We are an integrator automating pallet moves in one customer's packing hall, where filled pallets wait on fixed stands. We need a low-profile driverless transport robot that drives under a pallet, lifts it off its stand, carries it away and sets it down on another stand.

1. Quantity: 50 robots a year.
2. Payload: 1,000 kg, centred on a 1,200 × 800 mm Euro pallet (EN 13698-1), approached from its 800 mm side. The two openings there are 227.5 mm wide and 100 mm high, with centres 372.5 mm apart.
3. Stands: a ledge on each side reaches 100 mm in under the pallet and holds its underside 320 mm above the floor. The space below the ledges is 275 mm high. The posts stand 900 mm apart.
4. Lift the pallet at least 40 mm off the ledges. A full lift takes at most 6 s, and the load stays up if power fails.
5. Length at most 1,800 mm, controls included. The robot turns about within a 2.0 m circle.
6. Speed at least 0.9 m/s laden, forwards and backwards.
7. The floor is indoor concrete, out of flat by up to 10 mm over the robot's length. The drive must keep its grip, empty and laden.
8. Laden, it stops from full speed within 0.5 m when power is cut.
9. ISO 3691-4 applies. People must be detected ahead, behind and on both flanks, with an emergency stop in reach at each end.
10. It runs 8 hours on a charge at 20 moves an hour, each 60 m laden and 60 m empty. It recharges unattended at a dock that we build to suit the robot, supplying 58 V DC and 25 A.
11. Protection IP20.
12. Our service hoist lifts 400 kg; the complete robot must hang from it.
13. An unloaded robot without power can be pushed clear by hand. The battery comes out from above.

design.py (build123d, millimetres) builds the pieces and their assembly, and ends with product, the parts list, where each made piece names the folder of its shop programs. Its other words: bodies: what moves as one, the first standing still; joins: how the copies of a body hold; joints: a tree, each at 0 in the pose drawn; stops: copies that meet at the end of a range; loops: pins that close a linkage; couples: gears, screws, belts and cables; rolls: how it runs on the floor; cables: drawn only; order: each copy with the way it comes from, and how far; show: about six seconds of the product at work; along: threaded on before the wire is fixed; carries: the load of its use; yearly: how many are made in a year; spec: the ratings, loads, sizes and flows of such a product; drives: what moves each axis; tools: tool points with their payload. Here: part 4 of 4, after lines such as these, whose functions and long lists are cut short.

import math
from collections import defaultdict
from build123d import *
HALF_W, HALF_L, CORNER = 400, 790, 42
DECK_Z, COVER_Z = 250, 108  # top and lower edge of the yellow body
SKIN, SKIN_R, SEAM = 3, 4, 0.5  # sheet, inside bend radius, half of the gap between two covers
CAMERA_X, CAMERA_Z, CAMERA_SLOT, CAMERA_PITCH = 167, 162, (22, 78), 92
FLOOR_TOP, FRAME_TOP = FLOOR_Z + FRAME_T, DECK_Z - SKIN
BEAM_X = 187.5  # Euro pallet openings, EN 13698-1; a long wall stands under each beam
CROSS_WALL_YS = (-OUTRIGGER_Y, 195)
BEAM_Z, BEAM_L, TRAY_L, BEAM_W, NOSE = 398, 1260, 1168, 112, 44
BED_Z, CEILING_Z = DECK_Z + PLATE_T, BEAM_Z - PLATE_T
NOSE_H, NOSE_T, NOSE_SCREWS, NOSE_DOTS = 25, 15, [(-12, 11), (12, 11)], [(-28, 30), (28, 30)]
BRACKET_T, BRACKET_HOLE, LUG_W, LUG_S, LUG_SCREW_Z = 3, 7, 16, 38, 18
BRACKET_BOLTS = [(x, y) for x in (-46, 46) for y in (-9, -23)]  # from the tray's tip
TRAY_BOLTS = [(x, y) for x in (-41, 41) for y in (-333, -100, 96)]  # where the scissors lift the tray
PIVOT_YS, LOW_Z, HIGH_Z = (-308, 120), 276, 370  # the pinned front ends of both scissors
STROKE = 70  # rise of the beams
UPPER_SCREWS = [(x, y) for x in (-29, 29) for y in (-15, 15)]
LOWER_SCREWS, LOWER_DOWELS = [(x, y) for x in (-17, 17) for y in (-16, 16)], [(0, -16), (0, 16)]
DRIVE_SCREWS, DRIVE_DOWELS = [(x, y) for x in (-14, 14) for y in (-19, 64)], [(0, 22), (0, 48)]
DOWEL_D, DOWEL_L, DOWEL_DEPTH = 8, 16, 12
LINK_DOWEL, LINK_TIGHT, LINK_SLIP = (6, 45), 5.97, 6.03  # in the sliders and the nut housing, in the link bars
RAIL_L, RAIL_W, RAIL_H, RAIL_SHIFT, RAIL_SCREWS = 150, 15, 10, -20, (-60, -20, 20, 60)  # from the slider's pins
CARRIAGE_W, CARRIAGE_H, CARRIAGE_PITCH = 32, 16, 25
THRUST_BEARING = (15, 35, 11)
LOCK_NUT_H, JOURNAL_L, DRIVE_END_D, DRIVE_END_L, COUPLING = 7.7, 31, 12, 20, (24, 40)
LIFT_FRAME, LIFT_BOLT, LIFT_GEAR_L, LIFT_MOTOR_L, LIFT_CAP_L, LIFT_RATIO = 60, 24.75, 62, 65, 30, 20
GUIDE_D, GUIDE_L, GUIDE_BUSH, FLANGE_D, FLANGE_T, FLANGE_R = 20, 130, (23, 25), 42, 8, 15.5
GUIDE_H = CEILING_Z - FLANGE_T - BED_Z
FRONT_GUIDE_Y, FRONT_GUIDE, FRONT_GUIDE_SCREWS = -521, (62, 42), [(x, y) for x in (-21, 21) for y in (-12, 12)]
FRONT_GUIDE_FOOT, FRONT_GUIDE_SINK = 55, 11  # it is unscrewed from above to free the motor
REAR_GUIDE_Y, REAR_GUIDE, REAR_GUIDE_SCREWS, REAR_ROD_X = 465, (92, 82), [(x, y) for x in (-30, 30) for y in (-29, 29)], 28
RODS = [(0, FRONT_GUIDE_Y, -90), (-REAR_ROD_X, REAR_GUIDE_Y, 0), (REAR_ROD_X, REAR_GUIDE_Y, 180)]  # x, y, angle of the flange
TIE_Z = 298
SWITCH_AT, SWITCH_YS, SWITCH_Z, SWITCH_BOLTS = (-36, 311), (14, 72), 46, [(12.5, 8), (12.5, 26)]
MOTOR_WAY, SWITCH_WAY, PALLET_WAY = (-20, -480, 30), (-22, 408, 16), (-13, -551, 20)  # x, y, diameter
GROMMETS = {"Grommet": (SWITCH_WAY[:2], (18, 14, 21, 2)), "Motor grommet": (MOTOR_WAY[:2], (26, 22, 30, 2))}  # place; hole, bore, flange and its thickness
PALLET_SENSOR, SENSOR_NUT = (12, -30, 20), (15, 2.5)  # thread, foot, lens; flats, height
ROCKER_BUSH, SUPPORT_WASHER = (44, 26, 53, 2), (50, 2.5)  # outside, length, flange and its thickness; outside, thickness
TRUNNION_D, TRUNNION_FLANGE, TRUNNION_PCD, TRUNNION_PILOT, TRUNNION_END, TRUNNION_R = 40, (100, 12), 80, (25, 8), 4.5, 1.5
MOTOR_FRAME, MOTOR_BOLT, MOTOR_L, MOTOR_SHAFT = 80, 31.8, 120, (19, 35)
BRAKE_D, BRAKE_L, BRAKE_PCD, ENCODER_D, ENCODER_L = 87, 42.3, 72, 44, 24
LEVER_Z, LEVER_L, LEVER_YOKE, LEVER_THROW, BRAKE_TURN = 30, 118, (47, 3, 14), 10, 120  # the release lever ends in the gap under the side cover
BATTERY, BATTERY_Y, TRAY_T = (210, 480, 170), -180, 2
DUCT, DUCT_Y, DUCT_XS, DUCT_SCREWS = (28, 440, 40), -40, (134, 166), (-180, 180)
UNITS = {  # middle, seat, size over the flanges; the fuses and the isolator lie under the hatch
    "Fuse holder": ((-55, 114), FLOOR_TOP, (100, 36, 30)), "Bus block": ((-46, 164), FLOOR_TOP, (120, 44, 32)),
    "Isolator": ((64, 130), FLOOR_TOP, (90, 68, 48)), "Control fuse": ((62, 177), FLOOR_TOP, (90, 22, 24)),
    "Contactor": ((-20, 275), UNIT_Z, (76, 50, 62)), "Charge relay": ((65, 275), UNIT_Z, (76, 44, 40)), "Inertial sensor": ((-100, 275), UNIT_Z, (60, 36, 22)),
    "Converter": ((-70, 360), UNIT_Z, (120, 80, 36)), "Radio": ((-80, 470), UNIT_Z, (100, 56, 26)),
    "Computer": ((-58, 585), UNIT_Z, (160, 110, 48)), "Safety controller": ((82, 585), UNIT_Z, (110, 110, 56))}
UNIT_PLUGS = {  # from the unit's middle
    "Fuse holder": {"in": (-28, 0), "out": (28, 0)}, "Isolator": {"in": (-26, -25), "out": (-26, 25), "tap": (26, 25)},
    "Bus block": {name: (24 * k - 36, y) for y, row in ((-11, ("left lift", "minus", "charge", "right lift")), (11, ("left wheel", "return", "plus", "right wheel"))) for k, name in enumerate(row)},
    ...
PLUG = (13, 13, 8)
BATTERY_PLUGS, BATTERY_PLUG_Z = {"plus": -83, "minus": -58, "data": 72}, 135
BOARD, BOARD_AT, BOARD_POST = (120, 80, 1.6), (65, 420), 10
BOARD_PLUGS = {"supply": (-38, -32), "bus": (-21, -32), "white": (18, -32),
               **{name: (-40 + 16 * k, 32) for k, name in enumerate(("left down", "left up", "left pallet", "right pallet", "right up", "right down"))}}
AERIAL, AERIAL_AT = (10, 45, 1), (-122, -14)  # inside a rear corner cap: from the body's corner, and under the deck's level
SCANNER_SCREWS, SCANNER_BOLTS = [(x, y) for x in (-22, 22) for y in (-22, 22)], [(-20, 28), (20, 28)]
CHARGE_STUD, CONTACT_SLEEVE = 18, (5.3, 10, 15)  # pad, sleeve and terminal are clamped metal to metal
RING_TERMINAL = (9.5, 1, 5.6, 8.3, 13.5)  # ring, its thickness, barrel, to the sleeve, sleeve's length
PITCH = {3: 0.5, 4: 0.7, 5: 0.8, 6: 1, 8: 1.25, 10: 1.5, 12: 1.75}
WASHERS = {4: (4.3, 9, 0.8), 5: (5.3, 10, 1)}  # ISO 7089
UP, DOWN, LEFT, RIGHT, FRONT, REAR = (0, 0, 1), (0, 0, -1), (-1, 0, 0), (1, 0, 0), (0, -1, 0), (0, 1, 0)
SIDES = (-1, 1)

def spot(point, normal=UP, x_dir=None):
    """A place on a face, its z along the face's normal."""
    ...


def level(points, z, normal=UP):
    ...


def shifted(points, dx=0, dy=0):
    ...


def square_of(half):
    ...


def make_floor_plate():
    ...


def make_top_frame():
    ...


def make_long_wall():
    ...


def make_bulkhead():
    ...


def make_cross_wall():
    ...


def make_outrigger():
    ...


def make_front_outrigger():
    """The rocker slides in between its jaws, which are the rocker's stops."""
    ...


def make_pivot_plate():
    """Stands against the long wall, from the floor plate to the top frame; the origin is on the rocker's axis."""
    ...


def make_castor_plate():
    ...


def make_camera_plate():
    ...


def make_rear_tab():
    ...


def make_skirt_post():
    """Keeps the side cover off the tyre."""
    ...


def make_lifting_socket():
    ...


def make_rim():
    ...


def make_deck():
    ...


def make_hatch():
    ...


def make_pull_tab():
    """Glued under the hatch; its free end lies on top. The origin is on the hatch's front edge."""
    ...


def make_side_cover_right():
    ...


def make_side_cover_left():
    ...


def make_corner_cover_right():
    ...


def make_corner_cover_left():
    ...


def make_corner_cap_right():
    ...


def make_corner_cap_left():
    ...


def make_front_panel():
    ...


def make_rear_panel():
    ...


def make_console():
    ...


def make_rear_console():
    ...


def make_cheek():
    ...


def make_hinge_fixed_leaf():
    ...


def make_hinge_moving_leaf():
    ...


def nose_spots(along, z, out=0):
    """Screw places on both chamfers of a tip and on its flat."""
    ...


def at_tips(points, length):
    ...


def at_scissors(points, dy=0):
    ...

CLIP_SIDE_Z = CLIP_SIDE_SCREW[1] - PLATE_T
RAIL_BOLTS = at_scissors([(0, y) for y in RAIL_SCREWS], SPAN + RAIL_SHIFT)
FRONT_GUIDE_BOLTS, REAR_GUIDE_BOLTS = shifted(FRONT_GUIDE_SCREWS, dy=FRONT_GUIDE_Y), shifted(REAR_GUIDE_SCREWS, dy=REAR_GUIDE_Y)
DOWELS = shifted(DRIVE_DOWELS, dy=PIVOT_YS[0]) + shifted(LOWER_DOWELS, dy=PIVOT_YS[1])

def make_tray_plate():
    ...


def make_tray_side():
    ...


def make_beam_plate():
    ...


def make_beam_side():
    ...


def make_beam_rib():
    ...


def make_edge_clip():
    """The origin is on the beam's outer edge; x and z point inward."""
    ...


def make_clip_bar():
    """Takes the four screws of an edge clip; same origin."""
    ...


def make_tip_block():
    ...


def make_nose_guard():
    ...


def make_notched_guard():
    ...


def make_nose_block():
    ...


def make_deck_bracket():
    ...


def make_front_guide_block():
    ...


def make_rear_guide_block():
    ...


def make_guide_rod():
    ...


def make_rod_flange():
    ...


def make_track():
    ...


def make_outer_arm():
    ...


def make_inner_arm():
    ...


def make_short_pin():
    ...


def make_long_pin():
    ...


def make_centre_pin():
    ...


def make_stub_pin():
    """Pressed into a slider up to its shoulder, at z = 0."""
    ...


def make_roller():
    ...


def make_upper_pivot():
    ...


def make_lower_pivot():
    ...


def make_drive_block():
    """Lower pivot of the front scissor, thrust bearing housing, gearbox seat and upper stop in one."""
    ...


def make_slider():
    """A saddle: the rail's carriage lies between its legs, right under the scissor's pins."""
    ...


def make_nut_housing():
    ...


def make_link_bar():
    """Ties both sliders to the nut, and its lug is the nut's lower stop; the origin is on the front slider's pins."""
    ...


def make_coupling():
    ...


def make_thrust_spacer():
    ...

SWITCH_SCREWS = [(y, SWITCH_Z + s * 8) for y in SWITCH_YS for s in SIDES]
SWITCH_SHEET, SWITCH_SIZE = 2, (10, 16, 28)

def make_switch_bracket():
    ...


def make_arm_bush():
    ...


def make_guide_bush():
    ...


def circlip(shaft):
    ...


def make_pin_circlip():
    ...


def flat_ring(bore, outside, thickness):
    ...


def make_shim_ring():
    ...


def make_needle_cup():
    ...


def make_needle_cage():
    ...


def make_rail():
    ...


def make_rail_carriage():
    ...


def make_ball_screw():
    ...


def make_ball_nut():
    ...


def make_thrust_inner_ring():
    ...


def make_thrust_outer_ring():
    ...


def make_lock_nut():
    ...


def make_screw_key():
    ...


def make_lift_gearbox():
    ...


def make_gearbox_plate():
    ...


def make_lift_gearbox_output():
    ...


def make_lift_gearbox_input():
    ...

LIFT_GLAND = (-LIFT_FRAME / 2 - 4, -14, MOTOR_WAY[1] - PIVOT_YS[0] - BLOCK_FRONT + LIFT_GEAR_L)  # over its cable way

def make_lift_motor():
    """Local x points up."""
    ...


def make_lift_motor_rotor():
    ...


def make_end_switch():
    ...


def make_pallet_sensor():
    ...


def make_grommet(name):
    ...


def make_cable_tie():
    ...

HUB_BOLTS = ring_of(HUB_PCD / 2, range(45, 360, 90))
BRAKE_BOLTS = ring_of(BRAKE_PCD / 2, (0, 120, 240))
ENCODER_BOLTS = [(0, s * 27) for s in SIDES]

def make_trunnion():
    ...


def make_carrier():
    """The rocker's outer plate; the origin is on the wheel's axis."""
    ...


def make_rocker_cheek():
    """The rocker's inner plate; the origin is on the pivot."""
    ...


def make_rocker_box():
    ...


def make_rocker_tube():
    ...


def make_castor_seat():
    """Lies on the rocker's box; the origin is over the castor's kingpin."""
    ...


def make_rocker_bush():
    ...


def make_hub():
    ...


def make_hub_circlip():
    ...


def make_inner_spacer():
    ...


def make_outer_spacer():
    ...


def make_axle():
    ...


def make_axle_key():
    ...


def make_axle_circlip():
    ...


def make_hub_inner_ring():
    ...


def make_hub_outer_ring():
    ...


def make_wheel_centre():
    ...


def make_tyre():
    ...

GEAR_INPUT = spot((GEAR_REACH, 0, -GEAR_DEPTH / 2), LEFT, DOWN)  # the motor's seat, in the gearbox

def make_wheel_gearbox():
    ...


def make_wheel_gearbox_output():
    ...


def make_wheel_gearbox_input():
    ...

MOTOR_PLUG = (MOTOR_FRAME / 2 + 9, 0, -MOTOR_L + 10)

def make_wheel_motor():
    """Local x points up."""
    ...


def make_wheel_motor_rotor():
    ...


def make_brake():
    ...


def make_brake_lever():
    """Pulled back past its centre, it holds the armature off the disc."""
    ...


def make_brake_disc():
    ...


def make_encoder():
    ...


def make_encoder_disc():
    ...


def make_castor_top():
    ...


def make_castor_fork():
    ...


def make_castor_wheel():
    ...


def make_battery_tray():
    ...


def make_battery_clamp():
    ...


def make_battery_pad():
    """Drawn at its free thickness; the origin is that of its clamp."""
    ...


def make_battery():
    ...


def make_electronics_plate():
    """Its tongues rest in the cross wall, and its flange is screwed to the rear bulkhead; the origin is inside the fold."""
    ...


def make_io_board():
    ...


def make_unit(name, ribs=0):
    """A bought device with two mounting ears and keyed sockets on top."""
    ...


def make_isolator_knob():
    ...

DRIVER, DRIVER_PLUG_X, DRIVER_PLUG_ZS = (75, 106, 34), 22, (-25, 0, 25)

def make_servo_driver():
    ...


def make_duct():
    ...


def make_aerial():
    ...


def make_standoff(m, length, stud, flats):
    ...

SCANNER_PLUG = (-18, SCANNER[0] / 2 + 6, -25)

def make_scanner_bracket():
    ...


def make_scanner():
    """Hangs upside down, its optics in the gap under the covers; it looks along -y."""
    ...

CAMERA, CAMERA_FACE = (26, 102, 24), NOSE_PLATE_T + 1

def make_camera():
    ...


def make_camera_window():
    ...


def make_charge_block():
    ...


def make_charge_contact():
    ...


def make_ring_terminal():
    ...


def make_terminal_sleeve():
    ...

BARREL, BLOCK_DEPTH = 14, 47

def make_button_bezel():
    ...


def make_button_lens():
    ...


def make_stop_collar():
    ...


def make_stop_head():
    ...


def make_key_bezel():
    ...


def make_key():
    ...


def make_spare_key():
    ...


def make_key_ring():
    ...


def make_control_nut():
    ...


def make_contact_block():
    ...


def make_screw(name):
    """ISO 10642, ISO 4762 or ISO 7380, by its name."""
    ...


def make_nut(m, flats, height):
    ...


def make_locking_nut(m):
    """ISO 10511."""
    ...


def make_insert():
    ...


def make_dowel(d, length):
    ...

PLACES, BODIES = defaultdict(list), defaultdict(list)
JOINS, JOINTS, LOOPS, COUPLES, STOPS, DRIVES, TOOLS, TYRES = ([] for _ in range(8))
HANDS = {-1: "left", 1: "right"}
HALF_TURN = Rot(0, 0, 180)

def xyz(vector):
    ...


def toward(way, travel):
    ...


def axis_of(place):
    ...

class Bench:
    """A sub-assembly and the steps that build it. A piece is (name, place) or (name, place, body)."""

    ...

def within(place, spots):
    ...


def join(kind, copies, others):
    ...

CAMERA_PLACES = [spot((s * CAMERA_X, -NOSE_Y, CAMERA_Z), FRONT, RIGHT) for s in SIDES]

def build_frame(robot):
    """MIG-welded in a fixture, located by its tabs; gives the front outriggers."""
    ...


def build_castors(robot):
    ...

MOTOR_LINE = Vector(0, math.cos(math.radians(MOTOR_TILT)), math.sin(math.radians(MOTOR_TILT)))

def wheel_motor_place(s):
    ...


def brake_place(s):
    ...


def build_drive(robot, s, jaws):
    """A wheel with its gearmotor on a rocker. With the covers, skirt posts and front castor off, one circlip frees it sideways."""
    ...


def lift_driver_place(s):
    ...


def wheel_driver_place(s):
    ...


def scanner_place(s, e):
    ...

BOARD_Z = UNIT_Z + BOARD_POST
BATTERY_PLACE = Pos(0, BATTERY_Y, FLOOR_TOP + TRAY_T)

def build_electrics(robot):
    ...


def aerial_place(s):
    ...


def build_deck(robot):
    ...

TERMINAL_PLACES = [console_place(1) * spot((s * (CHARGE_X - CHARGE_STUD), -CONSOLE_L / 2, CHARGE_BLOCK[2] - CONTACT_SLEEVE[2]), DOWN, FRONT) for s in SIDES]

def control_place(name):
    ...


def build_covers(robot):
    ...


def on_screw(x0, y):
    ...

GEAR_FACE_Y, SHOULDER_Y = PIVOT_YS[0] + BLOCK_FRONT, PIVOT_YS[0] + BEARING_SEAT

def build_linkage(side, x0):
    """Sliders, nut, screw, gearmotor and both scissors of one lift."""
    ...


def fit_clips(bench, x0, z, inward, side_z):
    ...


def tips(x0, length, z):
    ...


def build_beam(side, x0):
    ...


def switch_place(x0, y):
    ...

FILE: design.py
def build_lift(robot, s):
    side, x0, lift = HANDS[s], s * BEAM_X, toward(UP, 170)
    module, under = Bench(f"{side} lift module"), Pos(x0, 0, DECK_Z)

    def from_below(name, points):
        module.screw(name, within(under, level(points, 0, DOWN)))

    plate = module.many("Tray plate", [under])
    join("weld", module.many("Tray side", [Pos(x0, 0, BED_Z) * turn * Pos(BEAM_W / 2, 0, 0) for turn in (Pos(), HALF_TURN)], lift), plate)  # stitched like the beam
    fit_clips(module, x0, DECK_Z, UP, BED_Z + CLIP_SIDE_Z)
    join("press", module.many("Dowel", within(under, level(DOWELS, 1)), lift), plate)
    module.many("Nose block", tips(x0, TRAY_L, BED_Z), lift)
    from_below("Countersunk screw M5x16", at_tips(NOSE_SCREWS, TRAY_L))
    bracket = Pos(x0 + SWITCH_AT[0], SWITCH_AT[1], BED_Z)
    module.one("Switch bracket", bracket, toward(RIGHT, 10), lift)
    module.screw("Button screw M4x6", within(bracket, level(SWITCH_BOLTS, SWITCH_SHEET)))
    module.mount(build_linkage(side, x0), lift)
    from_below("Countersunk screw M8x20", shifted(DRIVE_SCREWS, dy=PIVOT_YS[0]))
    from_below("Countersunk screw M6x16", shifted(LOWER_SCREWS, dy=PIVOT_YS[1]))
    from_below("Button screw M4x12", RAIL_BOLTS)
    module.many("End switch", [switch_place(x0, y) for y in SWITCH_YS], lift)
    module.screw("Cap screw M3x8", within(bracket, [spot((0, y, z), LEFT) for y, z in SWITCH_SCREWS]))
    module.one("Pallet sensor", under * Pos(*PALLET_WAY[:2], 0), toward(DOWN, 30))
    module.axially("Sensor nut", [spot((x0 + PALLET_WAY[0], PALLET_WAY[1], z), way, RIGHT) * Rot(0, 0, 15) for z, way in ((BED_Z, UP), (DECK_Z, DOWN))], 40)
    guides = []
    for end, y, rods in (("Front", FRONT_GUIDE_Y, RODS[:1]), ("Rear", REAR_GUIDE_Y, RODS[1:])):
        guide = Bench(f"{side} {end.lower()} guide")
        guides += guide.many(f"{end} guide block", [Pos(x0, y, BED_Z)])
        join("press", guide.axially("Guide bush", level([(x0 + x, y) for x, *_ in rods], BED_Z + GUIDE_H - GUIDE_BUSH[1]), 35), guides[-1:])
        module.mount(guide, lift)
    from_below("Countersunk screw M6x16", REAR_GUIDE_BOLTS)
    module.axially("Cap screw M6x60", level(shifted(FRONT_GUIDE_BOLTS, x0), BED_Z + FRONT_GUIDE_FOOT), 140)
    join("tie", [module.one("Cable tie", Pos(x0, FRONT_GUIDE_Y, TIE_Z), in_place="tied")], guides[:1])
    for e, tip in zip(SIDES, tips(x0, TRAY_L, DECK_Z)):
        module.one("Deck bracket", tip, (0, 70 * e, 0))
        module.screw("Cap screw M6x12", within(tip, nose_spots([LUG_S], LUG_SCREW_Z, BRACKET_T)))
    robot.mount(module, lift)
    robot.screw("Button screw M6x12", [p for tip in tips(x0, TRAY_L, DECK_Z) for p in within(tip, level(BRACKET_BOLTS, BRACKET_T))])
    robot.screw("Cap screw M6x16", level(shifted(TRAY_BOLTS, x0), BED_Z))
    beam, flange = build_beam(side, x0)
    robot.mount(beam, lift)
    robot.screw("Countersunk screw M5x16", level(shifted(at_scissors(UPPER_SCREWS), x0), BEAM_Z), f"{side} beam")
    STOPS.append({"joint": f"{side} lift", "at": 0, "between": [flange, guides[0]]})


ROBOT = Bench("robot")
JAWS = build_frame(ROBOT)
build_electrics(ROBOT)
for hand in SIDES:
    build_drive(ROBOT, hand, JAWS[hand])
build_castors(ROBOT)
build_deck(ROBOT)
for hand in SIDES:
    build_lift(ROBOT, hand)
build_covers(ROBOT)


# ================================================================ harness
# Leads are tied to the ducts and the walls' windows; plugs and ties are left undrawn
POWER, CHARGE, SIGNAL, THIN = 8, 5.5, 5, 4
CABLES = []


def cable(d, finish, *points, moving=0, body="chassis"):
    """A cable along a polyline with bends of 3.2 diameters' radius; its last `moving` points ride on another body."""
    points = [Vector(p) for p in points]
    ways = [(b - a).normalized() for a, b in zip(points, points[1:])]
    through = [(0, points[0], ways[0])]
    for k, (before, after) in enumerate(zip(ways, ways[1:]), 1):
        reach = 3.2 * d * math.tan(math.radians(before.get_angle(after)) / 2)
        through += [(k, points[k] - before * reach, before), (k, points[k] + after * reach, after)]
    through.append((len(ways), points[-1], ways[-1]))
    CABLES.append({"d": d, "finish": finish + " rubber", "through": [[body if k > len(ways) - moving else "chassis", xyz(p), xyz(way)] for k, p, way in through]})


def socket(unit, name):
    if unit == "Board":
        return Vector(*BOARD_AT, BOARD_Z + BOARD[2]) + Vector(BOARD_PLUGS[name])
    (x, y), z, size = UNITS[unit]
    return Vector(x, y, z + size[2] + PLUG[2]) + Vector(UNIT_PLUGS[unit][name])


def rising(unit, name, z):
    """From a socket straight up to the level that its cable runs on."""
    start = socket(unit, name)
    return [start, Vector(start.X, start.Y, z)]


def jumper(d, finish, first, second, z):
    cable(d, finish, *rising(*first, z), *reversed(rising(*second, z)))


def battery_lead(name, length):
    start = (BATTERY_PLACE * Pos(BATTERY_PLUGS[name], BATTERY[1] / 2 + PLUG[2], BATTERY_PLUG_Z)).position
    return [start, start + Vector(0, length, 0)]


LANES = {s: iter([(s * (DUCT_XS[0] + dx), FLOOR_TOP + dz) for dz in (24, 17, 10) for dx in (-7, 0, 7)]) for s in SIDES}  # what leaves first lies on top


def ducted(unit, name, z, s, end_y):
    """From a socket over the electronics, down into a signal duct and forward along it."""
    x, low = next(LANES[s])
    drop = CROSS_WALL_YS[1] + 54 - 1.5 * (low - FLOOR_TOP)  # lower lanes take the outer bend
    return [*rising(unit, name, z), Vector(x, drop, z), Vector(x, drop, low), Vector(x, end_y, low)]


def driver_socket(place, way, k, reach):
    """The way into socket k on that side of a driver."""
    end = (place * Pos(0, DRIVER_PLUG_ZS[k], DRIVER_PLUG_X)).position + toward(way, DRIVER[0] / 2 + 4)
    return [end + toward(way, reach), end]


def ending(place, reach):
    """The way onto a terminal that faces along the place's z."""
    return [place.position + axis_of(place) * reach, place.position]


def control_lead(name, x=0):
    return ending(control_place(name) * spot((x, 0, -BLOCK_DEPTH), DOWN), 35)


def wire_supply():
    for finish, name, unit in (("red", "plus", ("Fuse holder", "in")), ("blue", "minus", ("Bus block", "minus"))):
        start = battery_lead(name, 0)[0]
        cable(POWER, finish, start, *reversed(rising(*unit, start.Z)))
    jumper(POWER, "red", ("Fuse holder", "out"), ("Isolator", "in"), 130)
    jumper(POWER, "red", ("Isolator", "out"), ("Contactor", "in"), 172)
    jumper(POWER, "red", ("Contactor", "out"), ("Bus block", "plus"), 172)
    jumper(SIGNAL + 1, "red", ("Isolator", "tap"), ("Control fuse", "in"), 114)
    jumper(SIGNAL, "red", ("Control fuse", "control"), ("Converter", "in"), 174)
    jumper(SIGNAL, "blue", ("Bus block", "return"), ("Converter", "return"), 140)
    jumper(CHARGE, "red", ("Control fuse", "charge"), ("Charge relay", "battery"), 142)
    for finish, source, z, terminal in (("red", ("Charge relay", "contact"), 219, TERMINAL_PLACES[0]), ("blue", ("Bus block", "charge"), 197, TERMINAL_PLACES[1])):
        *_, barrel, neck, length = RING_TERMINAL
        bend, end = ending(terminal * spot((neck + length, 0, barrel / 2), RIGHT), 20)
        cable(CHARGE, finish, *rising(*source, z), (math.copysign(30 + 100 * (end.X > 0), end.X), 620, z), bend + axis_of(terminal) * 45, bend, end)
    for z, first, second in ((162, ("Converter", "board"), ("Board", "supply")), (188, ("Converter", "safety"), ("Safety controller", "supply")),
                             (196, ("Converter", "computer"), ("Computer", "supply")), (222, ("Computer", "board"), ("Board", "bus")),
                             (180, ("Computer", "safety"), ("Safety controller", "computer")), (165, ("Safety controller", "coil"), ("Contactor", "coil")),
                             (166, ("Safety controller", "charge coil"), ("Charge relay", "coil")), (178, ("Computer", "radio"), ("Radio", "link")),
                             (171, ("Computer", "inertial"), ("Inertial sensor", "link"))):
        jumper(SIGNAL, "grey", first, second, z)
    cable(SIGNAL, "violet", *battery_lead("data", 40), (BATTERY_PLUGS["data"], 180, 197), *reversed(rising("Computer", "battery", 197)))


def wire_wheel(s, power_z, safety_z, speed_z):
    side, driver, inward, outward = HANDS[s], wheel_driver_place(s), (-s, 0, 0), (s, 0, 0)
    start, plug = rising("Bus block", f"{side} wheel", power_z), driver_socket(driver, inward, 0, 50)
    cable(POWER, "black", *start, (start[0].X + 20 * (s > 0), 232, power_z), (plug[0].X, 290, power_z), *plug)
    for k, finish, name, z in ((1, "grey", "wheel", safety_z), (2, "green", "speed", speed_z)):
        plug = driver_socket(driver, inward, k, 45)
        cable(SIGNAL, finish, *rising("Safety controller", f"{side} {name}", z), (plug[0].X, 510, z), *plug)
    brake = brake_place(s) * HALF_TURN
    leads = ((SIGNAL, "green", brake * spot((ENCODER_D / 2 + 6, 0, BRAKE_L + 12), RIGHT), 18), (THIN, "black", brake * spot((BRAKE_D / 2, 0, LEVER_Z), RIGHT), 15),
             (POWER, "orange", wheel_motor_place(s) * spot(MOTOR_PLUG, DOWN), 90))
    for k, (d, finish, place, reach) in enumerate(leads):  # each lies in an S, which takes up the rocker's swing
        (bend, plug), tail = driver_socket(driver, outward, k, 35), ending(place, reach)
        cable(d, finish, plug, bend, bend + toward(FRONT, 55), *[tail[0] + MOTOR_LINE * 50] * (k < 2), *tail, moving=3 - k // 2, body=f"{side} rocker")


def wire_lift(s, safety_z, up_z, down_z, pallet_z):
    side, x0, driver = HANDS[s], s * BEAM_X, lift_driver_place(s)
    x, low, plug = s * DUCT_XS[1], FLOOR_TOP + 12, driver_socket(driver, REAR, 0, 26)
    over = [*rising("Bus block", f"{side} lift", 145), *[Vector(10, 85, 145)] * (s > 0)]  # in front of the isolator's knob
    cable(POWER, "black", *over, (x, over[-1].Y, 145), (x, over[-1].Y, low), (x, -170, low), (x - 14 * s, plug[0].Y, plug[0].Z), *plug)
    run, plug = ducted("Safety controller", f"{side} lift", safety_z, s, -170), driver_socket(driver, REAR, 1, 17)
    cable(SIGNAL, "grey", *run, (run[-1].X, plug[0].Y, plug[0].Z), *plug)
    gland, plug = (on_screw(x0, GEAR_FACE_Y - LIFT_GEAR_L) * Pos(*LIFT_GLAND)).position, driver_socket(driver, FRONT, 2, 150 if s > 0 else 25)
    cable(POWER, "black", gland, (gland.X, gland.Y, plug[0].Z), *[(145, plug[0].Y, plug[0].Z)] * (s > 0), *plug)
    for name, y, dx, z in zip(("up", "down"), SWITCH_YS, SIDES, (up_z, down_z)):
        start = (switch_place(x0, y) * Pos(SWITCH_SIZE[0] / 2, 0, -SWITCH_SIZE[2] / 2)).position
        way, low = Vector(x0 + SWITCH_WAY[0] + 3 * dx, SWITCH_WAY[1], 0), 270 + 4 * dx
        cable(THIN - 1, "black", start, (start.X, start.Y, low), way + Vector(0, 0, low), way + Vector(0, 0, z), *reversed(rising("Board", f"{side} {name}", z)))
    sensor = Vector(x0 + PALLET_WAY[0], PALLET_WAY[1], DECK_Z + PALLET_SENSOR[1])
    run = ducted("Board", f"{side} pallet", pallet_z, s, -480)
    cable(THIN, "black", *run, (run[-1].X, sensor.Y - 20, 160), (sensor.X, sensor.Y, 180), sensor)


def wire_ends():
    for s, place, z, aerial_z in zip(SIDES, CAMERA_PLACES, (155, 233), (180, 183)):
        run = ducted("Computer", f"{HANDS[s]} camera", z, s, -490)
        cable(SIGNAL, "blue", *run, (run[-1].X, -670, 150), *ending(place * spot((0, 0, -CAMERA[2]), DOWN), 35))
        foot = (aerial_place(s) * Pos(-AERIAL[0] / 2, 0, AERIAL[2] + 1.5)).position + Vector(0, AERIAL[1] / 2 - 4, 0)
        cable(THIN - 1, "black", foot, (foot.X, foot.Y, 205), (s * 140, foot.Y, aerial_z), *reversed(rising("Radio", f"{HANDS[s]} aerial", aerial_z)))
    for finish, source, z, s, lead in (("grey", ("Board", "white"), 154, -1, control_lead("white")), ("grey", ("Safety controller", "blue"), 203, -1, control_lead("blue")),
                                       ("yellow", ("Safety controller", "stop"), 176, 1, control_lead("stop")), ("red", ("Converter", "key"), 223, 1, control_lead("key", -5)),
                                       ("grey", ("Safety controller", "key"), 208, 1, control_lead("key", 5))):
        run = ducted(*source, z, s, -540)
        cable(SIGNAL, finish, *run, ((run[-1].X + lead[0].X) / 2, -640, run[-1].Z + 40), *lead)
    cable(SIGNAL, "yellow", *rising("Safety controller", "rear stop", 172), *control_lead("rear stop"))
    front, rear, front_left, rear_right = (ending(scanner_place(s, e) * spot(SCANNER_PLUG, REAR), reach) for s, e, reach in ((1, -1, 20), (-1, 1, 20), (-1, -1, 14), (1, 1, 14)))
    for name, z, lead in (("front scanner", 168, front), ("front left scanner", 158, front_left)):  # the second crosses over in front of the bulkhead
        run = ducted("Safety controller", name, z, 1, -560)
        cable(SIGNAL + 1, "yellow", *run, (run[-1].X, lead[0].Y, lead[0].Z), *lead)
    cable(SIGNAL + 1, "yellow", *rising("Safety controller", "rear scanner", 166), (-120, rear[0].Y, 165), *rear)
    start = rising("Safety controller", "rear right scanner", 158)
    cable(SIGNAL + 1, "yellow", *start, (start[0].X, rear_right[0].Y, 158), *rear_right)


wire_supply()
wire_wheel(-1, 173, 206, 214)
wire_wheel(1, 187, 190, 196)
wire_lift(-1, 214, 166, 181, 204)
wire_lift(1, 202, 213, 163, 228)
wire_ends()


# ================================================================ piece list
YELLOW, BLACK = "#f7b917 paint", "black paint"
S235, S355, DC01, C45, SHAFT = "mild steel S235", "structural steel S355", "steel DC01", "steel C45", "hardened shaft steel"
SHEET_ALU, BAR_ALU = "aluminium 5052-H32", "aluminium 6061-T6"
MADE = [
    (S235, BLACK, ["Floor plate", "Top frame", "Long wall", "Bulkhead", "Cross wall", "Outrigger", "Front outrigger", "Castor plate", "Camera plate", "Rear tab", "Rim", "Scanner bracket"]),
    (S355, BLACK, ["Pivot plate", "Carrier", "Rocker cheek", "Rocker box", "Rocker tube", "Castor seat"]),
    (S235, YELLOW, ["Deck", "Tray side"]),
    (S355, YELLOW, ["Tray plate", "Beam plate", "Beam side", "Beam rib"]),
    (SHEET_ALU, YELLOW, ["Side cover left", "Side cover right", "Corner cover left", "Corner cover right", "Front panel", "Rear panel", "Console", "Rear console", "Cheek", "Hatch"]),
    (SHEET_ALU, "aluminium", ["Electronics plate"]),
    (BAR_ALU, "aluminium", ["Edge clip", "Clip bar", "Tip block", "Nose block", "Front guide block", "Rear guide block", "Rod flange", "Thrust spacer", "Skirt post"]),
    (BAR_ALU, "black anodised", ["Upper pivot", "Lower pivot", "Drive block", "Nut housing"]),
    (S355, "blackened steel", ["Inner arm", "Outer arm", "Link bar"]),
    (C45, "blackened steel", ["Slider", "Coupling", "Hub"]),
    (C45, "steel", ["Inner spacer", "Outer spacer", "Axle", "Trunnion"]),
    (S235, "zinc steel", ["Deck bracket", "Battery clamp"]),
    (DC01, "zinc steel", ["Switch bracket", "Battery tray"]),
    (SHAFT, "steel", ["Guide rod", "Short pin", "Long pin", "Centre pin", "Stub pin"]),
    ("case-hardening steel 16MnCr5", "steel", ["Roller"]),
    ("wear steel 450 HB", "blackened steel", ["Track"]),
    ("stainless steel 304", "stainless steel", ["Lifting socket"]),
    ("PA12", "#2b2b2d plastic", ["Corner cap left", "Corner cap right", "Nose guard", "Notched guard"]),
    ("acetal (POM)", "black plastic", ["Charge block"]),
    ("copper", "copper", ["Charge contact"]),
    ("FR4", "green plastic", ["IO board"]),
]


def threads(m, places, depth, male=False, pitch=None):
    return [{"male": male, "d": m, "pitch": pitch or PITCH[m], "from": xyz(p.position), "to": xyz(p.position - axis_of(p) * depth)} for p in places]


def bought(title, *parts):
    """A unit as sold; each part is (name, material, finish, grams, its threads)."""
    return {name: {"bought": title, "material": material, "finish": finish, "grams": grams, **({"threads": sum(tapped, [])} if tapped else {})} for name, material, finish, grams, *tapped in parts}


def control(title, name, finish, grams, *more):
    return bought(title, (name + " bezel", "zinc", "chrome", 30, threads(22, level([(0, 0)], -SKIN), BARREL - SKIN, True, 1)), (name, "PC", finish, grams), *more)


def standoff_threads(m, length, stud):
    return threads(m, [Pos()], stud, True) + threads(m, [Pos(0, 0, length)], 2 * m)


BOARD_STANDOFF = (3, BOARD_POST, 4, 5.5)
STANDARDS = {"Countersunk": "ISO10642", "Cap": "ISO4762", "Button": "ISO7380"}
PIECES = {name: {"folder": name.lower().replace(" ", "_"), "material": material, "finish": finish} for material, finish, names in MADE for name in names}
PIECES |= {name: {"bought": f"{STANDARDS[name.split()[0]]} {name.split()[2]}", "finish": "zinc steel"} for name in PLACES if name.split()[0] in STANDARDS}
PIECES["Button screw M5x10"]["finish"] = "blackened steel"
PIECES |= {"Insert": {"bought": "INSERT M4x8"}, "Dowel": {"bought": "ISO2338 8x16"},
           "Washer M4": {"bought": "ISO7089 M4"}, "Washer M5": {"bought": "ISO7089 M5"}, "Locking nut M4": {"bought": "ISO10511 M4"}, "Locking nut M5": {"bought": "ISO7040 M5"},
           "Hub bearing inner ring": {"bought": "BEARING 6205"}, "Hub bearing outer ring": {"bought": "BEARING 6205"}}
for unit in (
    bought("flanged composite bush 15 x 17 x 9", ("Arm bush", "steel", "bronze", 4)),
    bought("wrapped dry bush 20 x 23 x 25", ("Guide bush", "steel", "bronze", 19)),
    bought("external circlip DIN 471 15 x 1", ("Pin circlip", "spring steel", "blackened steel", 0.7)),
    bought("hardened shim washer 15 x 26 x 0.5", ("Shim ring", "steel", "steel", 1.4)),
    bought("external circlip DIN 471 25 x 1.2", ("Axle circlip", "spring steel", "blackened steel", 1.9)),
    bought("internal circlip DIN 472 52 x 2", ("Hub circlip", "spring steel", "blackened steel", 8.2)),
    bought("flanged composite bush 40 x 44 x 26", ("Rocker bush", "steel", "bronze", 64)),
    bought("hardened support washer DIN 988 40 x 50 x 2.5", ("Support washer", "steel", "steel", 14)),
    bought("external circlip DIN 471 40 x 1.75", ("Trunnion circlip", "spring steel", "blackened steel", 6)),
    bought("needle bearing HK1516", ("Needle cup", "steel", "steel", 7), ("Needle cage", "steel", "steel", 8)),
    bought("miniature profile rail MGN15 x 150 with long carriage", ("Rail", "steel", "steel", 160, threads(4, level([(0, y) for y in RAIL_SCREWS], 0, DOWN), 8)),
           ("Rail carriage", "steel", "steel", 92, threads(3, level(square_of(CARRIAGE_PITCH / 2), CARRIAGE_H), 4.5))),
    bought("ball screw 20 x 5 with flanged nut, DIN 69051, end machined", ("Ball screw", "steel", "steel", 450, threads(15, level([(0, 0)], -2 * THRUST_BEARING[2]), JOURNAL_L - 2 * THRUST_BEARING[2], True, 1)), ("Ball nut", "steel", "steel", 330)),
    bought("angular contact ball bearing 7202 B-2RS", ("Thrust bearing inner ring", "steel", "steel", 14), ("Thrust bearing outer ring", "steel", "steel", 31)),
    bought("self-locking slotted nut GUK M15x1", ("Lock nut", "steel", "steel", 12, threads(15, level([(0, 0)], LOCK_NUT_H), LOCK_NUT_H, pitch=1))),
    bought("hardened dowel pin ISO 8734 6 m6 x 45", ("Link dowel", "hardened steel", "steel", 10)),
    bought("parallel key DIN 6885 A 4 x 4 x 16", ("Screw key", "steel", "steel", 2)),
    bought("parallel key DIN 6885 A 6 x 6 x 32", ("Axle key", "steel", "steel", 9)),
    bought("planetary gearbox 60 mm, 20:1, 40 N m", ("Lift gearbox", "steel", "#262626 paint", 750), ("Lift gearbox output", "steel", "steel", 400), ("Lift gearbox input", "steel", "steel", 50),
           ("Gearbox plate", "aluminium", "aluminium", 0.5)),
    bought("brushless servo motor 60 mm, 48 V 250 W 0.8 N m, with 1.3 N m brake, encoder and plugged flying lead", ("Lift motor", "aluminium", "#262626 paint", 1050), ("Lift motor rotor", "steel", "steel", 300)),
    bought("inductive end switch, 4 mm range, 24 V PNP", ("End switch", "PBT", "black plastic", 15, threads(3, [spot((0, 0, z - SWITCH_Z), LEFT) for _, z in SWITCH_SCREWS[:2]], 7))),
    bought("diffuse laser sensor M12x1, class 1, 300 mm range, 24 V PNP",
           ("Pallet sensor", "brass", "nickel", 25, threads(12, level([(0, 0)], PALLET_SENSOR[2]), PALLET_SENSOR[2] - PALLET_SENSOR[1], True, 1))),
    bought("hex lock nut M12x1, 15 across flats, 2.5 high", ("Sensor nut", "brass", "nickel", 1.9, threads(12, level([(0, 0)], SENSOR_NUT[1]), SENSOR_NUT[1], pitch=1))),
    bought("push-in rubber grommet, 18 hole, 14 bore, 6 mm panel", ("Grommet", "rubber", "black rubber", 1.4)),
    bought("push-in rubber grommet, 26 hole, 22 bore, 6 mm panel", ("Motor grommet", "rubber", "black rubber", 2.4)),
    bought("brass spacer 10 x 5.3 x 15, tinned", ("Contact sleeve", "brass", "tin", 7.2)),
    bought("crimp ring terminal M5, yellow, 4-6 mm2", ("Ring terminal", "copper", "tin", 1.4), ("Terminal sleeve", "PVC", "yellow plastic", 0.2)),
    bought("self-adhesive EPDM foam strip 15 x 6, 60 long", ("Battery pad", "foam", "black rubber", 0.8)),
    bought("polyester webbing 34 x 1.2, 70 long", ("Pull tab", "polyester webbing", "#f26a1b plastic", 2.5)),
    bought("cable tie 3.6 x 250", ("Cable tie", "PA6", "black plastic", 1)),
    bought("drive wheel 200 x 60, polyurethane 93 Shore A on cast iron", ("Wheel centre", "cast iron", "dark grey paint", 3100), ("Tyre", "polyurethane", "#23352b rubber", 580)),
    bought("right-angle planetary gearbox 90 mm, 30:1, hollow shaft 20, 160 N m",
           ("Wheel gearbox", "aluminium", "dark grey paint", 3200, threads(8, level(HUB_BOLTS, 0), 16), threads(6, within(GEAR_INPUT, level(square_of(MOTOR_BOLT), 0, DOWN)), 12)),
           ("Wheel gearbox output", "steel", "steel", 650), ("Wheel gearbox input", "steel", "steel", 730)),
    bought("brushless servo motor 80 mm, 48 V 750 W 2.4 N m, IP65", ("Wheel motor", "aluminium", "black paint", 2100, threads(4, level(BRAKE_BOLTS, -MOTOR_L, DOWN), 10)), ("Wheel motor rotor", "steel", "steel", 900)),
    bought("spring-applied brake size 06, 4 N m, 24 V 20 W, with lockable hand release", ("Brake", "steel", "zinc steel", 900, threads(3, level(ENCODER_BOLTS, BRAKE_L), 8)),
           ("Brake disc", "steel", "dark grey paint", 90), ("Brake lever", "steel", "zinc steel", 90)),
    bought("keyed hollow-shaft safety encoder, sine and cosine, 1024 periods, PL d, 5 V", ("Encoder", "aluminium", "black plastic", 60), ("Encoder disc", "aluminium", "aluminium", 12)),
    bought("heavy twin-wheel swivel castor 80 x 32, crowned polyurethane, 500 kg", ("Castor top", "steel", "zinc steel", 880), ("Castor fork", "steel", "zinc steel", 520), ("Castor wheel", "polyurethane", "#3a3a3a rubber", 500)),
    bought("torque hinge 42 x 78, 2.5 N m, for M4", ("Hinge fixed leaf", "steel", "grey paint", 46), ("Hinge moving leaf", "steel", "grey paint", 40)),
    bought("lithium iron phosphate battery 51.2 V 50 Ah, 150 A, with protection board and thermistors", ("Battery", "steel", "#27456b paint", 24000)),
    bought("fuse holder with 100 A 58 V fuse", ("Fuse holder", "PA6", "black plastic", 90)),
    bought("two-way fuse holder with 10 A and 32 A 58 V fuses", ("Control fuse", "PA6", "black plastic", 55)),
    bought("battery isolator switch 60 V 200 A", ("Isolator", "PA6", "black plastic", 190), ("Isolator knob", "PA6", "red plastic", 20)),
    bought("main contactor 150 A with mirror contact and precharge resistor, coil 24 V 4 W", ("Contactor", "PA6", "dark grey plastic", 430)),
    bought("DC power relay 60 V 50 A with mirror contact, coil 24 V 2 W", ("Charge relay", "PA6", "dark grey plastic", 140)),
    bought("two-pole bus block 58 V 150 A, four ways with 30 A fuses", ("Bus block", "PA6", "grey plastic", 210)),
    bought("isolated DC/DC converter 48 V to 24 V 240 W, with remote on/off", ("Converter", "aluminium", "aluminium", 480)),
    bought("fanless navigation computer 24 V 25 W with CAN", ("Computer", "aluminium", "dark grey paint", 900)),
    bought("safety controller 24 V 6 W, PL d, with speed monitor for two encoders and CAN gateway", ("Safety controller", "PC", "yellow plastic", 350)),
    bought("wireless LAN client 24 V 4 W", ("Radio", "aluminium", "grey paint", 180)),
    bought("self-adhesive wireless LAN antenna, 2.4 and 5 GHz, with coaxial lead", ("Aerial", "FR4", "black plastic", 1)),
    bought("inertial sensor 5 V 0.5 W", ("Inertial sensor", "aluminium", "orange paint", 45)),
    bought("servo driver 48 V, 25 A, 50 A peak, with safe torque off, brake output and encoder loop-through", ("Servo driver", "aluminium", "dark grey paint", 380)),
    bought("slotted cable duct 28 x 40 x 440", ("Cable duct", "PVC", "grey plastic", 95)),
    bought("hexagon standoff M3 x 10, male and female", ("Board standoff", "brass", "brass", 2, standoff_threads(*BOARD_STANDOFF[:3]))),
    bought("safety laser scanner 275 degrees, 24 V 7 W", ("Scanner", "aluminium", "black paint", 800, threads(5, level(SCANNER_SCREWS, 0), 9))),
    bought("depth camera, USB, 5 V 3 W", ("Camera", "aluminium", "grey paint", 75, threads(3, level([(0, s * CAMERA_PITCH / 2) for s in SIDES], 0), 8)), ("Camera window", "glass", "#15151a plastic", 3)),
    control("lit push button head 22 mm, white", "White button", "white plastic", 4),
    control("lit push button head 22 mm, blue", "Blue button", "#1c9be8 plastic", 4),
    control("emergency stop head 22 mm, 40 mm mushroom, twist release", "Stop button", "#d92830 plastic", 25),
    control("key switch head 22 mm, off - automatic - manual, with two keys on a wire ring", "Key switch", "black plastic", 35,
            ("Key ring", "spring steel", "steel", 0.65), ("Spare key", "PC", "black plastic", 6)),
    bought("ring nut M22x1 for control heads", ("Control nut", "zinc", "zinc steel", 8, threads(22, level([(0, 0)], -SKIN), 5, pitch=1))),
    bought("clip-on holder with two contact or lamp blocks, 24 V 3 A", ("Contact block", "PA6", "dark grey plastic", 35)),
):
    PIECES |= unit
for name in ("Pin circlip", "Axle circlip", "Hub circlip", "Trunnion circlip", "Cable tie", *GROMMETS, "Pull tab"):
    PIECES[name]["flexible"] = True


def copies(name, piece=None):
    piece = piece or make_screw(name)
    return [place * piece for place in PLACES[name]]


if __name__ == "__main__":
    assembly = Compound(children=[
        *copies("Floor plate", make_floor_plate()),  # Floor plate
        *copies("Long wall", make_long_wall()),  # Long wall
        *copies("Cross wall", make_cross_wall()),  # Cross wall
        *copies("Bulkhead", make_bulkhead()),  # Bulkhead
        *copies("Outrigger", make_outrigger()),  # Outrigger
        *copies("Front outrigger", make_front_outrigger()),  # Front outrigger
        *copies("Pivot plate", make_pivot_plate()),  # Pivot plate
        *copies("Castor plate", make_castor_plate()),  # Castor plate
        *copies("Top frame", make_top_frame()),  # Top frame
        *copies("Lifting socket", make_lifting_socket()),  # Lifting socket
        *copies("Camera plate", make_camera_plate()),  # Camera plate
        *copies("Rear tab", make_rear_tab()),  # Rear tab
        *copies("Grommet", make_grommet("Grommet")),  # Grommet
        *copies("Motor grommet", make_grommet("Motor grommet")),  # Motor grommet
        *copies("Rim", make_rim()),  # Rim
        *copies("Castor top", make_castor_top()),  # Castor top
        *copies("Castor fork", make_castor_fork()),  # Castor fork
        *copies("Castor wheel", make_castor_wheel()),  # Castor wheel
        *copies("Servo driver", make_servo_driver()),  # Servo driver
        *copies("Cable duct", make_duct()),  # Cable duct
        *copies("Radio", make_unit("Radio")),  # Radio
        *copies("Inertial sensor", make_unit("Inertial sensor")),  # Inertial sensor
        *copies("Fuse holder", make_unit("Fuse holder")),  # Fuse holder
        *copies("Control fuse", make_unit("Control fuse")),  # Control fuse
        *copies("Isolator", make_unit("Isolator")),  # Isolator
        *copies("Isolator knob", make_isolator_knob()),  # Isolator knob
        *copies("Electronics plate", make_electronics_plate()),  # Electronics plate
        *copies("Contactor", make_unit("Contactor")),  # Contactor
        *copies("Charge relay", make_unit("Charge relay")),  # Charge relay
        *copies("Bus block", make_unit("Bus block")),  # Bus block
        *copies("Converter", make_unit("Converter", ribs=9)),  # Converter
        *copies("Computer", make_unit("Computer", ribs=8)),  # Computer
        *copies("Safety controller", make_unit("Safety controller")),  # Safety controller
        *copies("Board standoff", make_standoff(*BOARD_STANDOFF)),  # Board standoff
        *copies("IO board", make_io_board()),  # IO board
        *copies("Battery tray", make_battery_tray()),  # Battery tray
        *copies("Battery", make_battery()),  # Battery
        *copies("Battery clamp", make_battery_clamp()),  # Battery clamp
        *copies("Battery pad", make_battery_pad()),  # Battery pad
        *copies("Scanner", make_scanner()),  # Scanner
        *copies("Scanner bracket", make_scanner_bracket()),  # Scanner bracket
        *copies("Camera", make_camera()),  # Camera
        *copies("Camera window", make_camera_window()),  # Camera window
        *copies("Hub", make_hub()),  # Hub
        *copies("Hub circlip", make_hub_circlip()),  # Hub circlip
        *copies("Hub bearing outer ring", make_hub_outer_ring()),  # Hub bearing outer ring
        *copies("Hub bearing inner ring", make_hub_inner_ring()),  # Hub bearing inner ring
        *copies("Outer spacer", make_outer_spacer()),  # Outer spacer
        *copies("Inner spacer", make_inner_spacer()),  # Inner spacer
        *copies("Axle", make_axle()),  # Axle
        *copies("Axle circlip", make_axle_circlip()),  # Axle circlip
        *copies("Axle key", make_axle_key()),  # Axle key
        *copies("Carrier", make_carrier()),  # Carrier
        *copies("Rocker box", make_rocker_box()),  # Rocker box
        *copies("Rocker cheek", make_rocker_cheek()),  # Rocker cheek
        *copies("Rocker tube", make_rocker_tube()),  # Rocker tube
        *copies("Castor seat", make_castor_seat()),  # Castor seat
        *copies("Rocker bush", make_rocker_bush()),  # Rocker bush
        *copies("Trunnion", make_trunnion()),  # Trunnion
        *copies("Support washer", flat_ring(TRUNNION_D, *SUPPORT_WASHER)),  # Support washer
        *copies("Trunnion circlip", circlip(TRUNNION_D)),  # Trunnion circlip
        *copies("Wheel gearbox", make_wheel_gearbox()),  # Wheel gearbox
        *copies("Wheel gearbox output", make_wheel_gearbox_output()),  # Wheel gearbox output
        *copies("Wheel gearbox input", make_wheel_gearbox_input()),  # Wheel gearbox input
        *copies("Wheel motor", make_wheel_motor()),  # Wheel motor
        *copies("Wheel motor rotor", make_wheel_motor_rotor()),  # Wheel motor rotor
        *copies("Brake", make_brake()),  # Brake
        *copies("Brake disc", make_brake_disc()),  # Brake disc
        *copies("Brake lever", make_brake_lever()),  # Brake lever
        *copies("Encoder", make_encoder()),  # Encoder
        *copies("Encoder disc", make_encoder_disc()),  # Encoder disc
        *copies("Wheel centre", make_wheel_centre()),  # Wheel centre
        *copies("Tyre", make_tyre()),  # Tyre
        *copies("Skirt post", make_skirt_post()),  # Skirt post
        *copies("Corner cap left", make_corner_cap_left()),  # Corner cap left
        *copies("Insert", make_insert()),  # Insert
        *copies("Aerial", make_aerial()),  # Aerial
        *copies("Washer M4", flat_ring(*WASHERS[4])),  # Washer M4
        *copies("Corner cap right", make_corner_cap_right()),  # Corner cap right
        *copies("Deck", make_deck()),  # Deck
        *copies("Tray plate", make_tray_plate()),  # Tray plate
        *copies("Tray side", make_tray_side()),  # Tray side
        *copies("Edge clip", make_edge_clip()),  # Edge clip
        *copies("Clip bar", make_clip_bar()),  # Clip bar
        *copies("Dowel", make_dowel(DOWEL_D, DOWEL_L)),  # Dowel
        *copies("Nose block", make_nose_block()),  # Nose block
        *copies("Switch bracket", make_switch_bracket()),  # Switch bracket
        *copies("Nut housing", make_nut_housing()),  # Nut housing
        *copies("Ball screw", make_ball_screw()),  # Ball screw
        *copies("Ball nut", make_ball_nut()),  # Ball nut
        *copies("Link bar", make_link_bar()),  # Link bar
        *copies("Rail", make_rail()),  # Rail
        *copies("Rail carriage", make_rail_carriage()),  # Rail carriage
        *copies("Slider", make_slider()),  # Slider
        *copies("Stub pin", make_stub_pin()),  # Stub pin
        *copies("Link dowel", make_dowel(*LINK_DOWEL)),  # Link dowel
        *copies("Drive block", make_drive_block()),  # Drive block
        *copies("Thrust bearing outer ring", make_thrust_outer_ring()),  # Thrust bearing outer ring
        *copies("Thrust bearing inner ring", make_thrust_inner_ring()),  # Thrust bearing inner ring
        *copies("Lock nut", make_lock_nut()),  # Lock nut
        *copies("Screw key", make_screw_key()),  # Screw key
        *copies("Coupling", make_coupling()),  # Coupling
        *copies("Thrust spacer", make_thrust_spacer()),  # Thrust spacer

        *copies("Lift gearbox", make_lift_gearbox()),  # Lift gearbox
        *copies("Gearbox plate", make_gearbox_plate()),  # Gearbox plate
        *copies("Lift gearbox output", make_lift_gearbox_output()),  # Lift gearbox output
        *copies("Lift gearbox input", make_lift_gearbox_input()),  # Lift gearbox input
        *copies("Lift motor", make_lift_motor()),  # Lift motor
        *copies("Lift motor rotor", make_lift_motor_rotor()),  # Lift motor rotor
        *copies("Inner arm", make_inner_arm()),  # Inner arm
        *copies("Arm bush", make_arm_bush()),  # Arm bush
        *copies("Shim ring", make_shim_ring()),  # Shim ring
        *copies("Outer arm", make_outer_arm()),  # Outer arm
        *copies("Short pin", make_short_pin()),  # Short pin
        *copies("Long pin", make_long_pin()),  # Long pin
        *copies("Centre pin", make_centre_pin()),  # Centre pin
        *copies("Pin circlip", make_pin_circlip()),  # Pin circlip
        *copies("Roller", make_roller()),  # Roller
        *copies("Needle cup", make_needle_cup()),  # Needle cup
        *copies("Needle cage", make_needle_cage()),  # Needle cage
        *copies("Upper pivot", make_upper_pivot()),  # Upper pivot
        *copies("Lower pivot", make_lower_pivot()),  # Lower pivot
        *copies("End switch", make_end_switch()),  # End switch
        *copies("Pallet sensor", make_pallet_sensor()),  # Pallet sensor
        *copies("Sensor nut", make_nut(PALLET_SENSOR[0], *SENSOR_NUT)),  # Sensor nut
        *copies("Front guide block", make_front_guide_block()),  # Front guide block
        *copies("Guide bush", make_guide_bush()),  # Guide bush
        *copies("Rear guide block", make_rear_guide_block()),  # Rear guide block
        *copies("Cable tie", make_cable_tie()),  # Cable tie
        *copies("Deck bracket", make_deck_bracket()),  # Deck bracket
        *copies("Beam plate", make_beam_plate()),  # Beam plate
        *copies("Beam side", make_beam_side()),  # Beam side
        *copies("Beam rib", make_beam_rib()),  # Beam rib
        *copies("Tip block", make_tip_block()),  # Tip block
        *copies("Track", make_track()),  # Track
        *copies("Rod flange", make_rod_flange()),  # Rod flange
        *copies("Guide rod", make_guide_rod()),  # Guide rod
        *copies("Notched guard", make_notched_guard()),  # Notched guard
        *copies("Nose guard", make_nose_guard()),  # Nose guard
        *copies("Front panel", make_front_panel()),  # Front panel
        *copies("Cheek", make_cheek()),  # Cheek
        *copies("Console", make_console()),  # Console
        *copies("White button bezel", make_button_bezel()),  # White button bezel
        *copies("White button", make_button_lens()),  # White button
        *copies("Control nut", make_control_nut()),  # Control nut
        *copies("Contact block", make_contact_block()),  # Contact block
        *copies("Blue button bezel", make_button_bezel()),  # Blue button bezel
        *copies("Blue button", make_button_lens()),  # Blue button
        *copies("Stop button bezel", make_stop_collar()),  # Stop button bezel
        *copies("Stop button", make_stop_head()),  # Stop button
        *copies("Key switch bezel", make_key_bezel()),  # Key switch bezel
        *copies("Key switch", make_key()),  # Key switch
        *copies("Key ring", make_key_ring()),  # Key ring
        *copies("Spare key", make_spare_key()),  # Spare key
        *copies("Rear panel", make_rear_panel()),  # Rear panel
        *copies("Rear console", make_rear_console()),  # Rear console
        *copies("Charge block", make_charge_block()),  # Charge block
        *copies("Locking nut M4", make_locking_nut(4)),  # Locking nut M4
        *copies("Charge contact", make_charge_contact()),  # Charge contact
        *copies("Contact sleeve", flat_ring(*CONTACT_SLEEVE)),  # Contact sleeve
        *copies("Washer M5", flat_ring(*WASHERS[5])),  # Washer M5
        *copies("Ring terminal", make_ring_terminal()),  # Ring terminal
        *copies("Terminal sleeve", make_terminal_sleeve()),  # Terminal sleeve
        *copies("Locking nut M5", make_locking_nut(5)),  # Locking nut M5
        *copies("Corner cover left", make_corner_cover_left()),  # Corner cover left
        *copies("Corner cover right", make_corner_cover_right()),  # Corner cover right
        *copies("Side cover left", make_side_cover_left()),  # Side cover left
        *copies("Side cover right", make_side_cover_right()),  # Side cover right
        *copies("Hatch", make_hatch()),  # Hatch
        *copies("Hinge fixed leaf", make_hinge_fixed_leaf()),  # Hinge fixed leaf
        *copies("Hinge moving leaf", make_hinge_moving_leaf()),  # Hinge moving leaf
        *copies("Pull tab", make_pull_tab()),  # Pull tab
        *copies("Button screw M4x6"),  # Button screw M4x6
        *copies("Button screw M4x8"),  # Button screw M4x8
        *copies("Button screw M4x12"),  # Button screw M4x12
        *copies("Button screw M5x10"),  # Button screw M5x10
        *copies("Button screw M6x12"),  # Button screw M6x12
        *copies("Button screw M6x16"),  # Button screw M6x16
        *copies("Cap screw M3x6"),  # Cap screw M3x6
        *copies("Cap screw M3x8"),  # Cap screw M3x8
        *copies("Cap screw M3x16"),  # Cap screw M3x16
        *copies("Cap screw M4x18"),  # Cap screw M4x18
        *copies("Cap screw M4x50"),  # Cap screw M4x50
        *copies("Cap screw M5x80"),  # Cap screw M5x80
        *copies("Cap screw M6x12"),  # Cap screw M6x12
        *copies("Cap screw M6x16"),  # Cap screw M6x16
        *copies("Cap screw M6x20"),  # Cap screw M6x20
        *copies("Cap screw M6x60"),  # Cap screw M6x60
        *copies("Cap screw M8x14"),  # Cap screw M8x14
        *copies("Cap screw M8x30"),  # Cap screw M8x30
        *copies("Cap screw M10x25"),  # Cap screw M10x25
        *copies("Countersunk screw M3x10"),  # Countersunk screw M3x10
        *copies("Countersunk screw M3x12"),  # Countersunk screw M3x12
        *copies("Countersunk screw M4x10"),  # Countersunk screw M4x10
        *copies("Countersunk screw M4x12"),  # Countersunk screw M4x12
        *copies("Countersunk screw M4x16"),  # Countersunk screw M4x16
        *copies("Countersunk screw M5x12"),  # Countersunk screw M5x12
        *copies("Countersunk screw M5x16"),  # Countersunk screw M5x16
        *copies("Countersunk screw M5x20"),  # Countersunk screw M5x20
        *copies("Countersunk screw M5x30"),  # Countersunk screw M5x30
        *copies("Countersunk screw M6x16"),  # Countersunk screw M6x16
        *copies("Countersunk screw M8x20"),  # Countersunk screw M8x20
    ])

product = {
    "name": "Low-profile pallet transport robot",
    "yearly": 50,
    "pieces": PIECES,
    "bodies": {"chassis": BODIES["chassis"], **BODIES},
    "joins": JOINS,
    "joints": JOINTS,
    "stops": STOPS,
    "loops": LOOPS,
    "couples": COUPLES,
    "drives": DRIVES,
    "tools": TOOLS,
    "rolls": {"along": FRONT, "wheels": TYRES},
    "carries": [{"on": [tool["on"]], "newtons": 4905} for tool in TOOLS],
    # Rails:
    #   51.2 V 100 A, battery - fuse - isolator - contactor - bus block (red and blue, 16 mm2).
    #   58 V 25 A, charging contacts - charge relay - 32 A fuse - isolator, and back from the bus block (6 mm2). The contacts are dead until the safety controller closes the relay at the dock.
    #   24 V 10 A, converter (fed from the isolator through the 10 A fuse) - computer, safety controller, input/output board; scanners, radio and cameras draw from their controllers.
    #   5 V 0.5 A, the board's own regulator.
    # Key switch: one contact is the converter's remote on/off, so that "off" drops the 24 V, the contactor and the charge relay; the other gives the safety controller its mode.
    # Wheel motors (19 A, 44 A peak): wheel drivers, orange cable; wheel brakes: the drivers' brake outputs, black; a brake test at each start finds a release lever left open.
    # Wheel encoders: the drivers' feedback inputs, and looped through to the safety controller's speed monitor, which picks the scanners' fields; green.
    # Lift motors (7 A, 14 A peak) with their brakes and encoders: lift drivers, black hybrid cable.
    # Drivers: fused ways of the bus block, black two-core; CAN, 24 V and safe torque off from the safety controller, grey.
    # Both stop buttons (two channels each) and all four scanners: safety controller, yellow; it drops the contactor's coil and the drivers' torque, and the brakes close. The blue button resets it.
    # The scissors are open at the sides: the safety controller frees the lift drivers only while all four scanners' fields, which take in both flanks, are clear.
    # End switches, pallet sensors and the white button: input/output board, which reports to the computer on CAN.
    # Cameras (blue), radio, inertial sensor and the battery's data port (violet): computer. The radio's two aerials lie behind the plastic of the rear corner caps. There is no fan.
    "cables": CABLES,
    "order": ROBOT.steps,
    "show": [{"move": {"roll": 700}, "seconds": 1.6}, {"move": {"left lift": STROKE, "right lift": STROKE}, "seconds": 1.5},
             {"move": {"roll": 0}, "seconds": 1.6}, {"move": {"left lift": 0, "right lift": 0}, "seconds": 1.5}],
    "spec": {"size": [2 * HALF_L, 2 * HALF_W, BEAM_Z], "grams": 300000, "volts": 51.2, "watts": 2200, "run_hours": 8, "ip": 20},
}
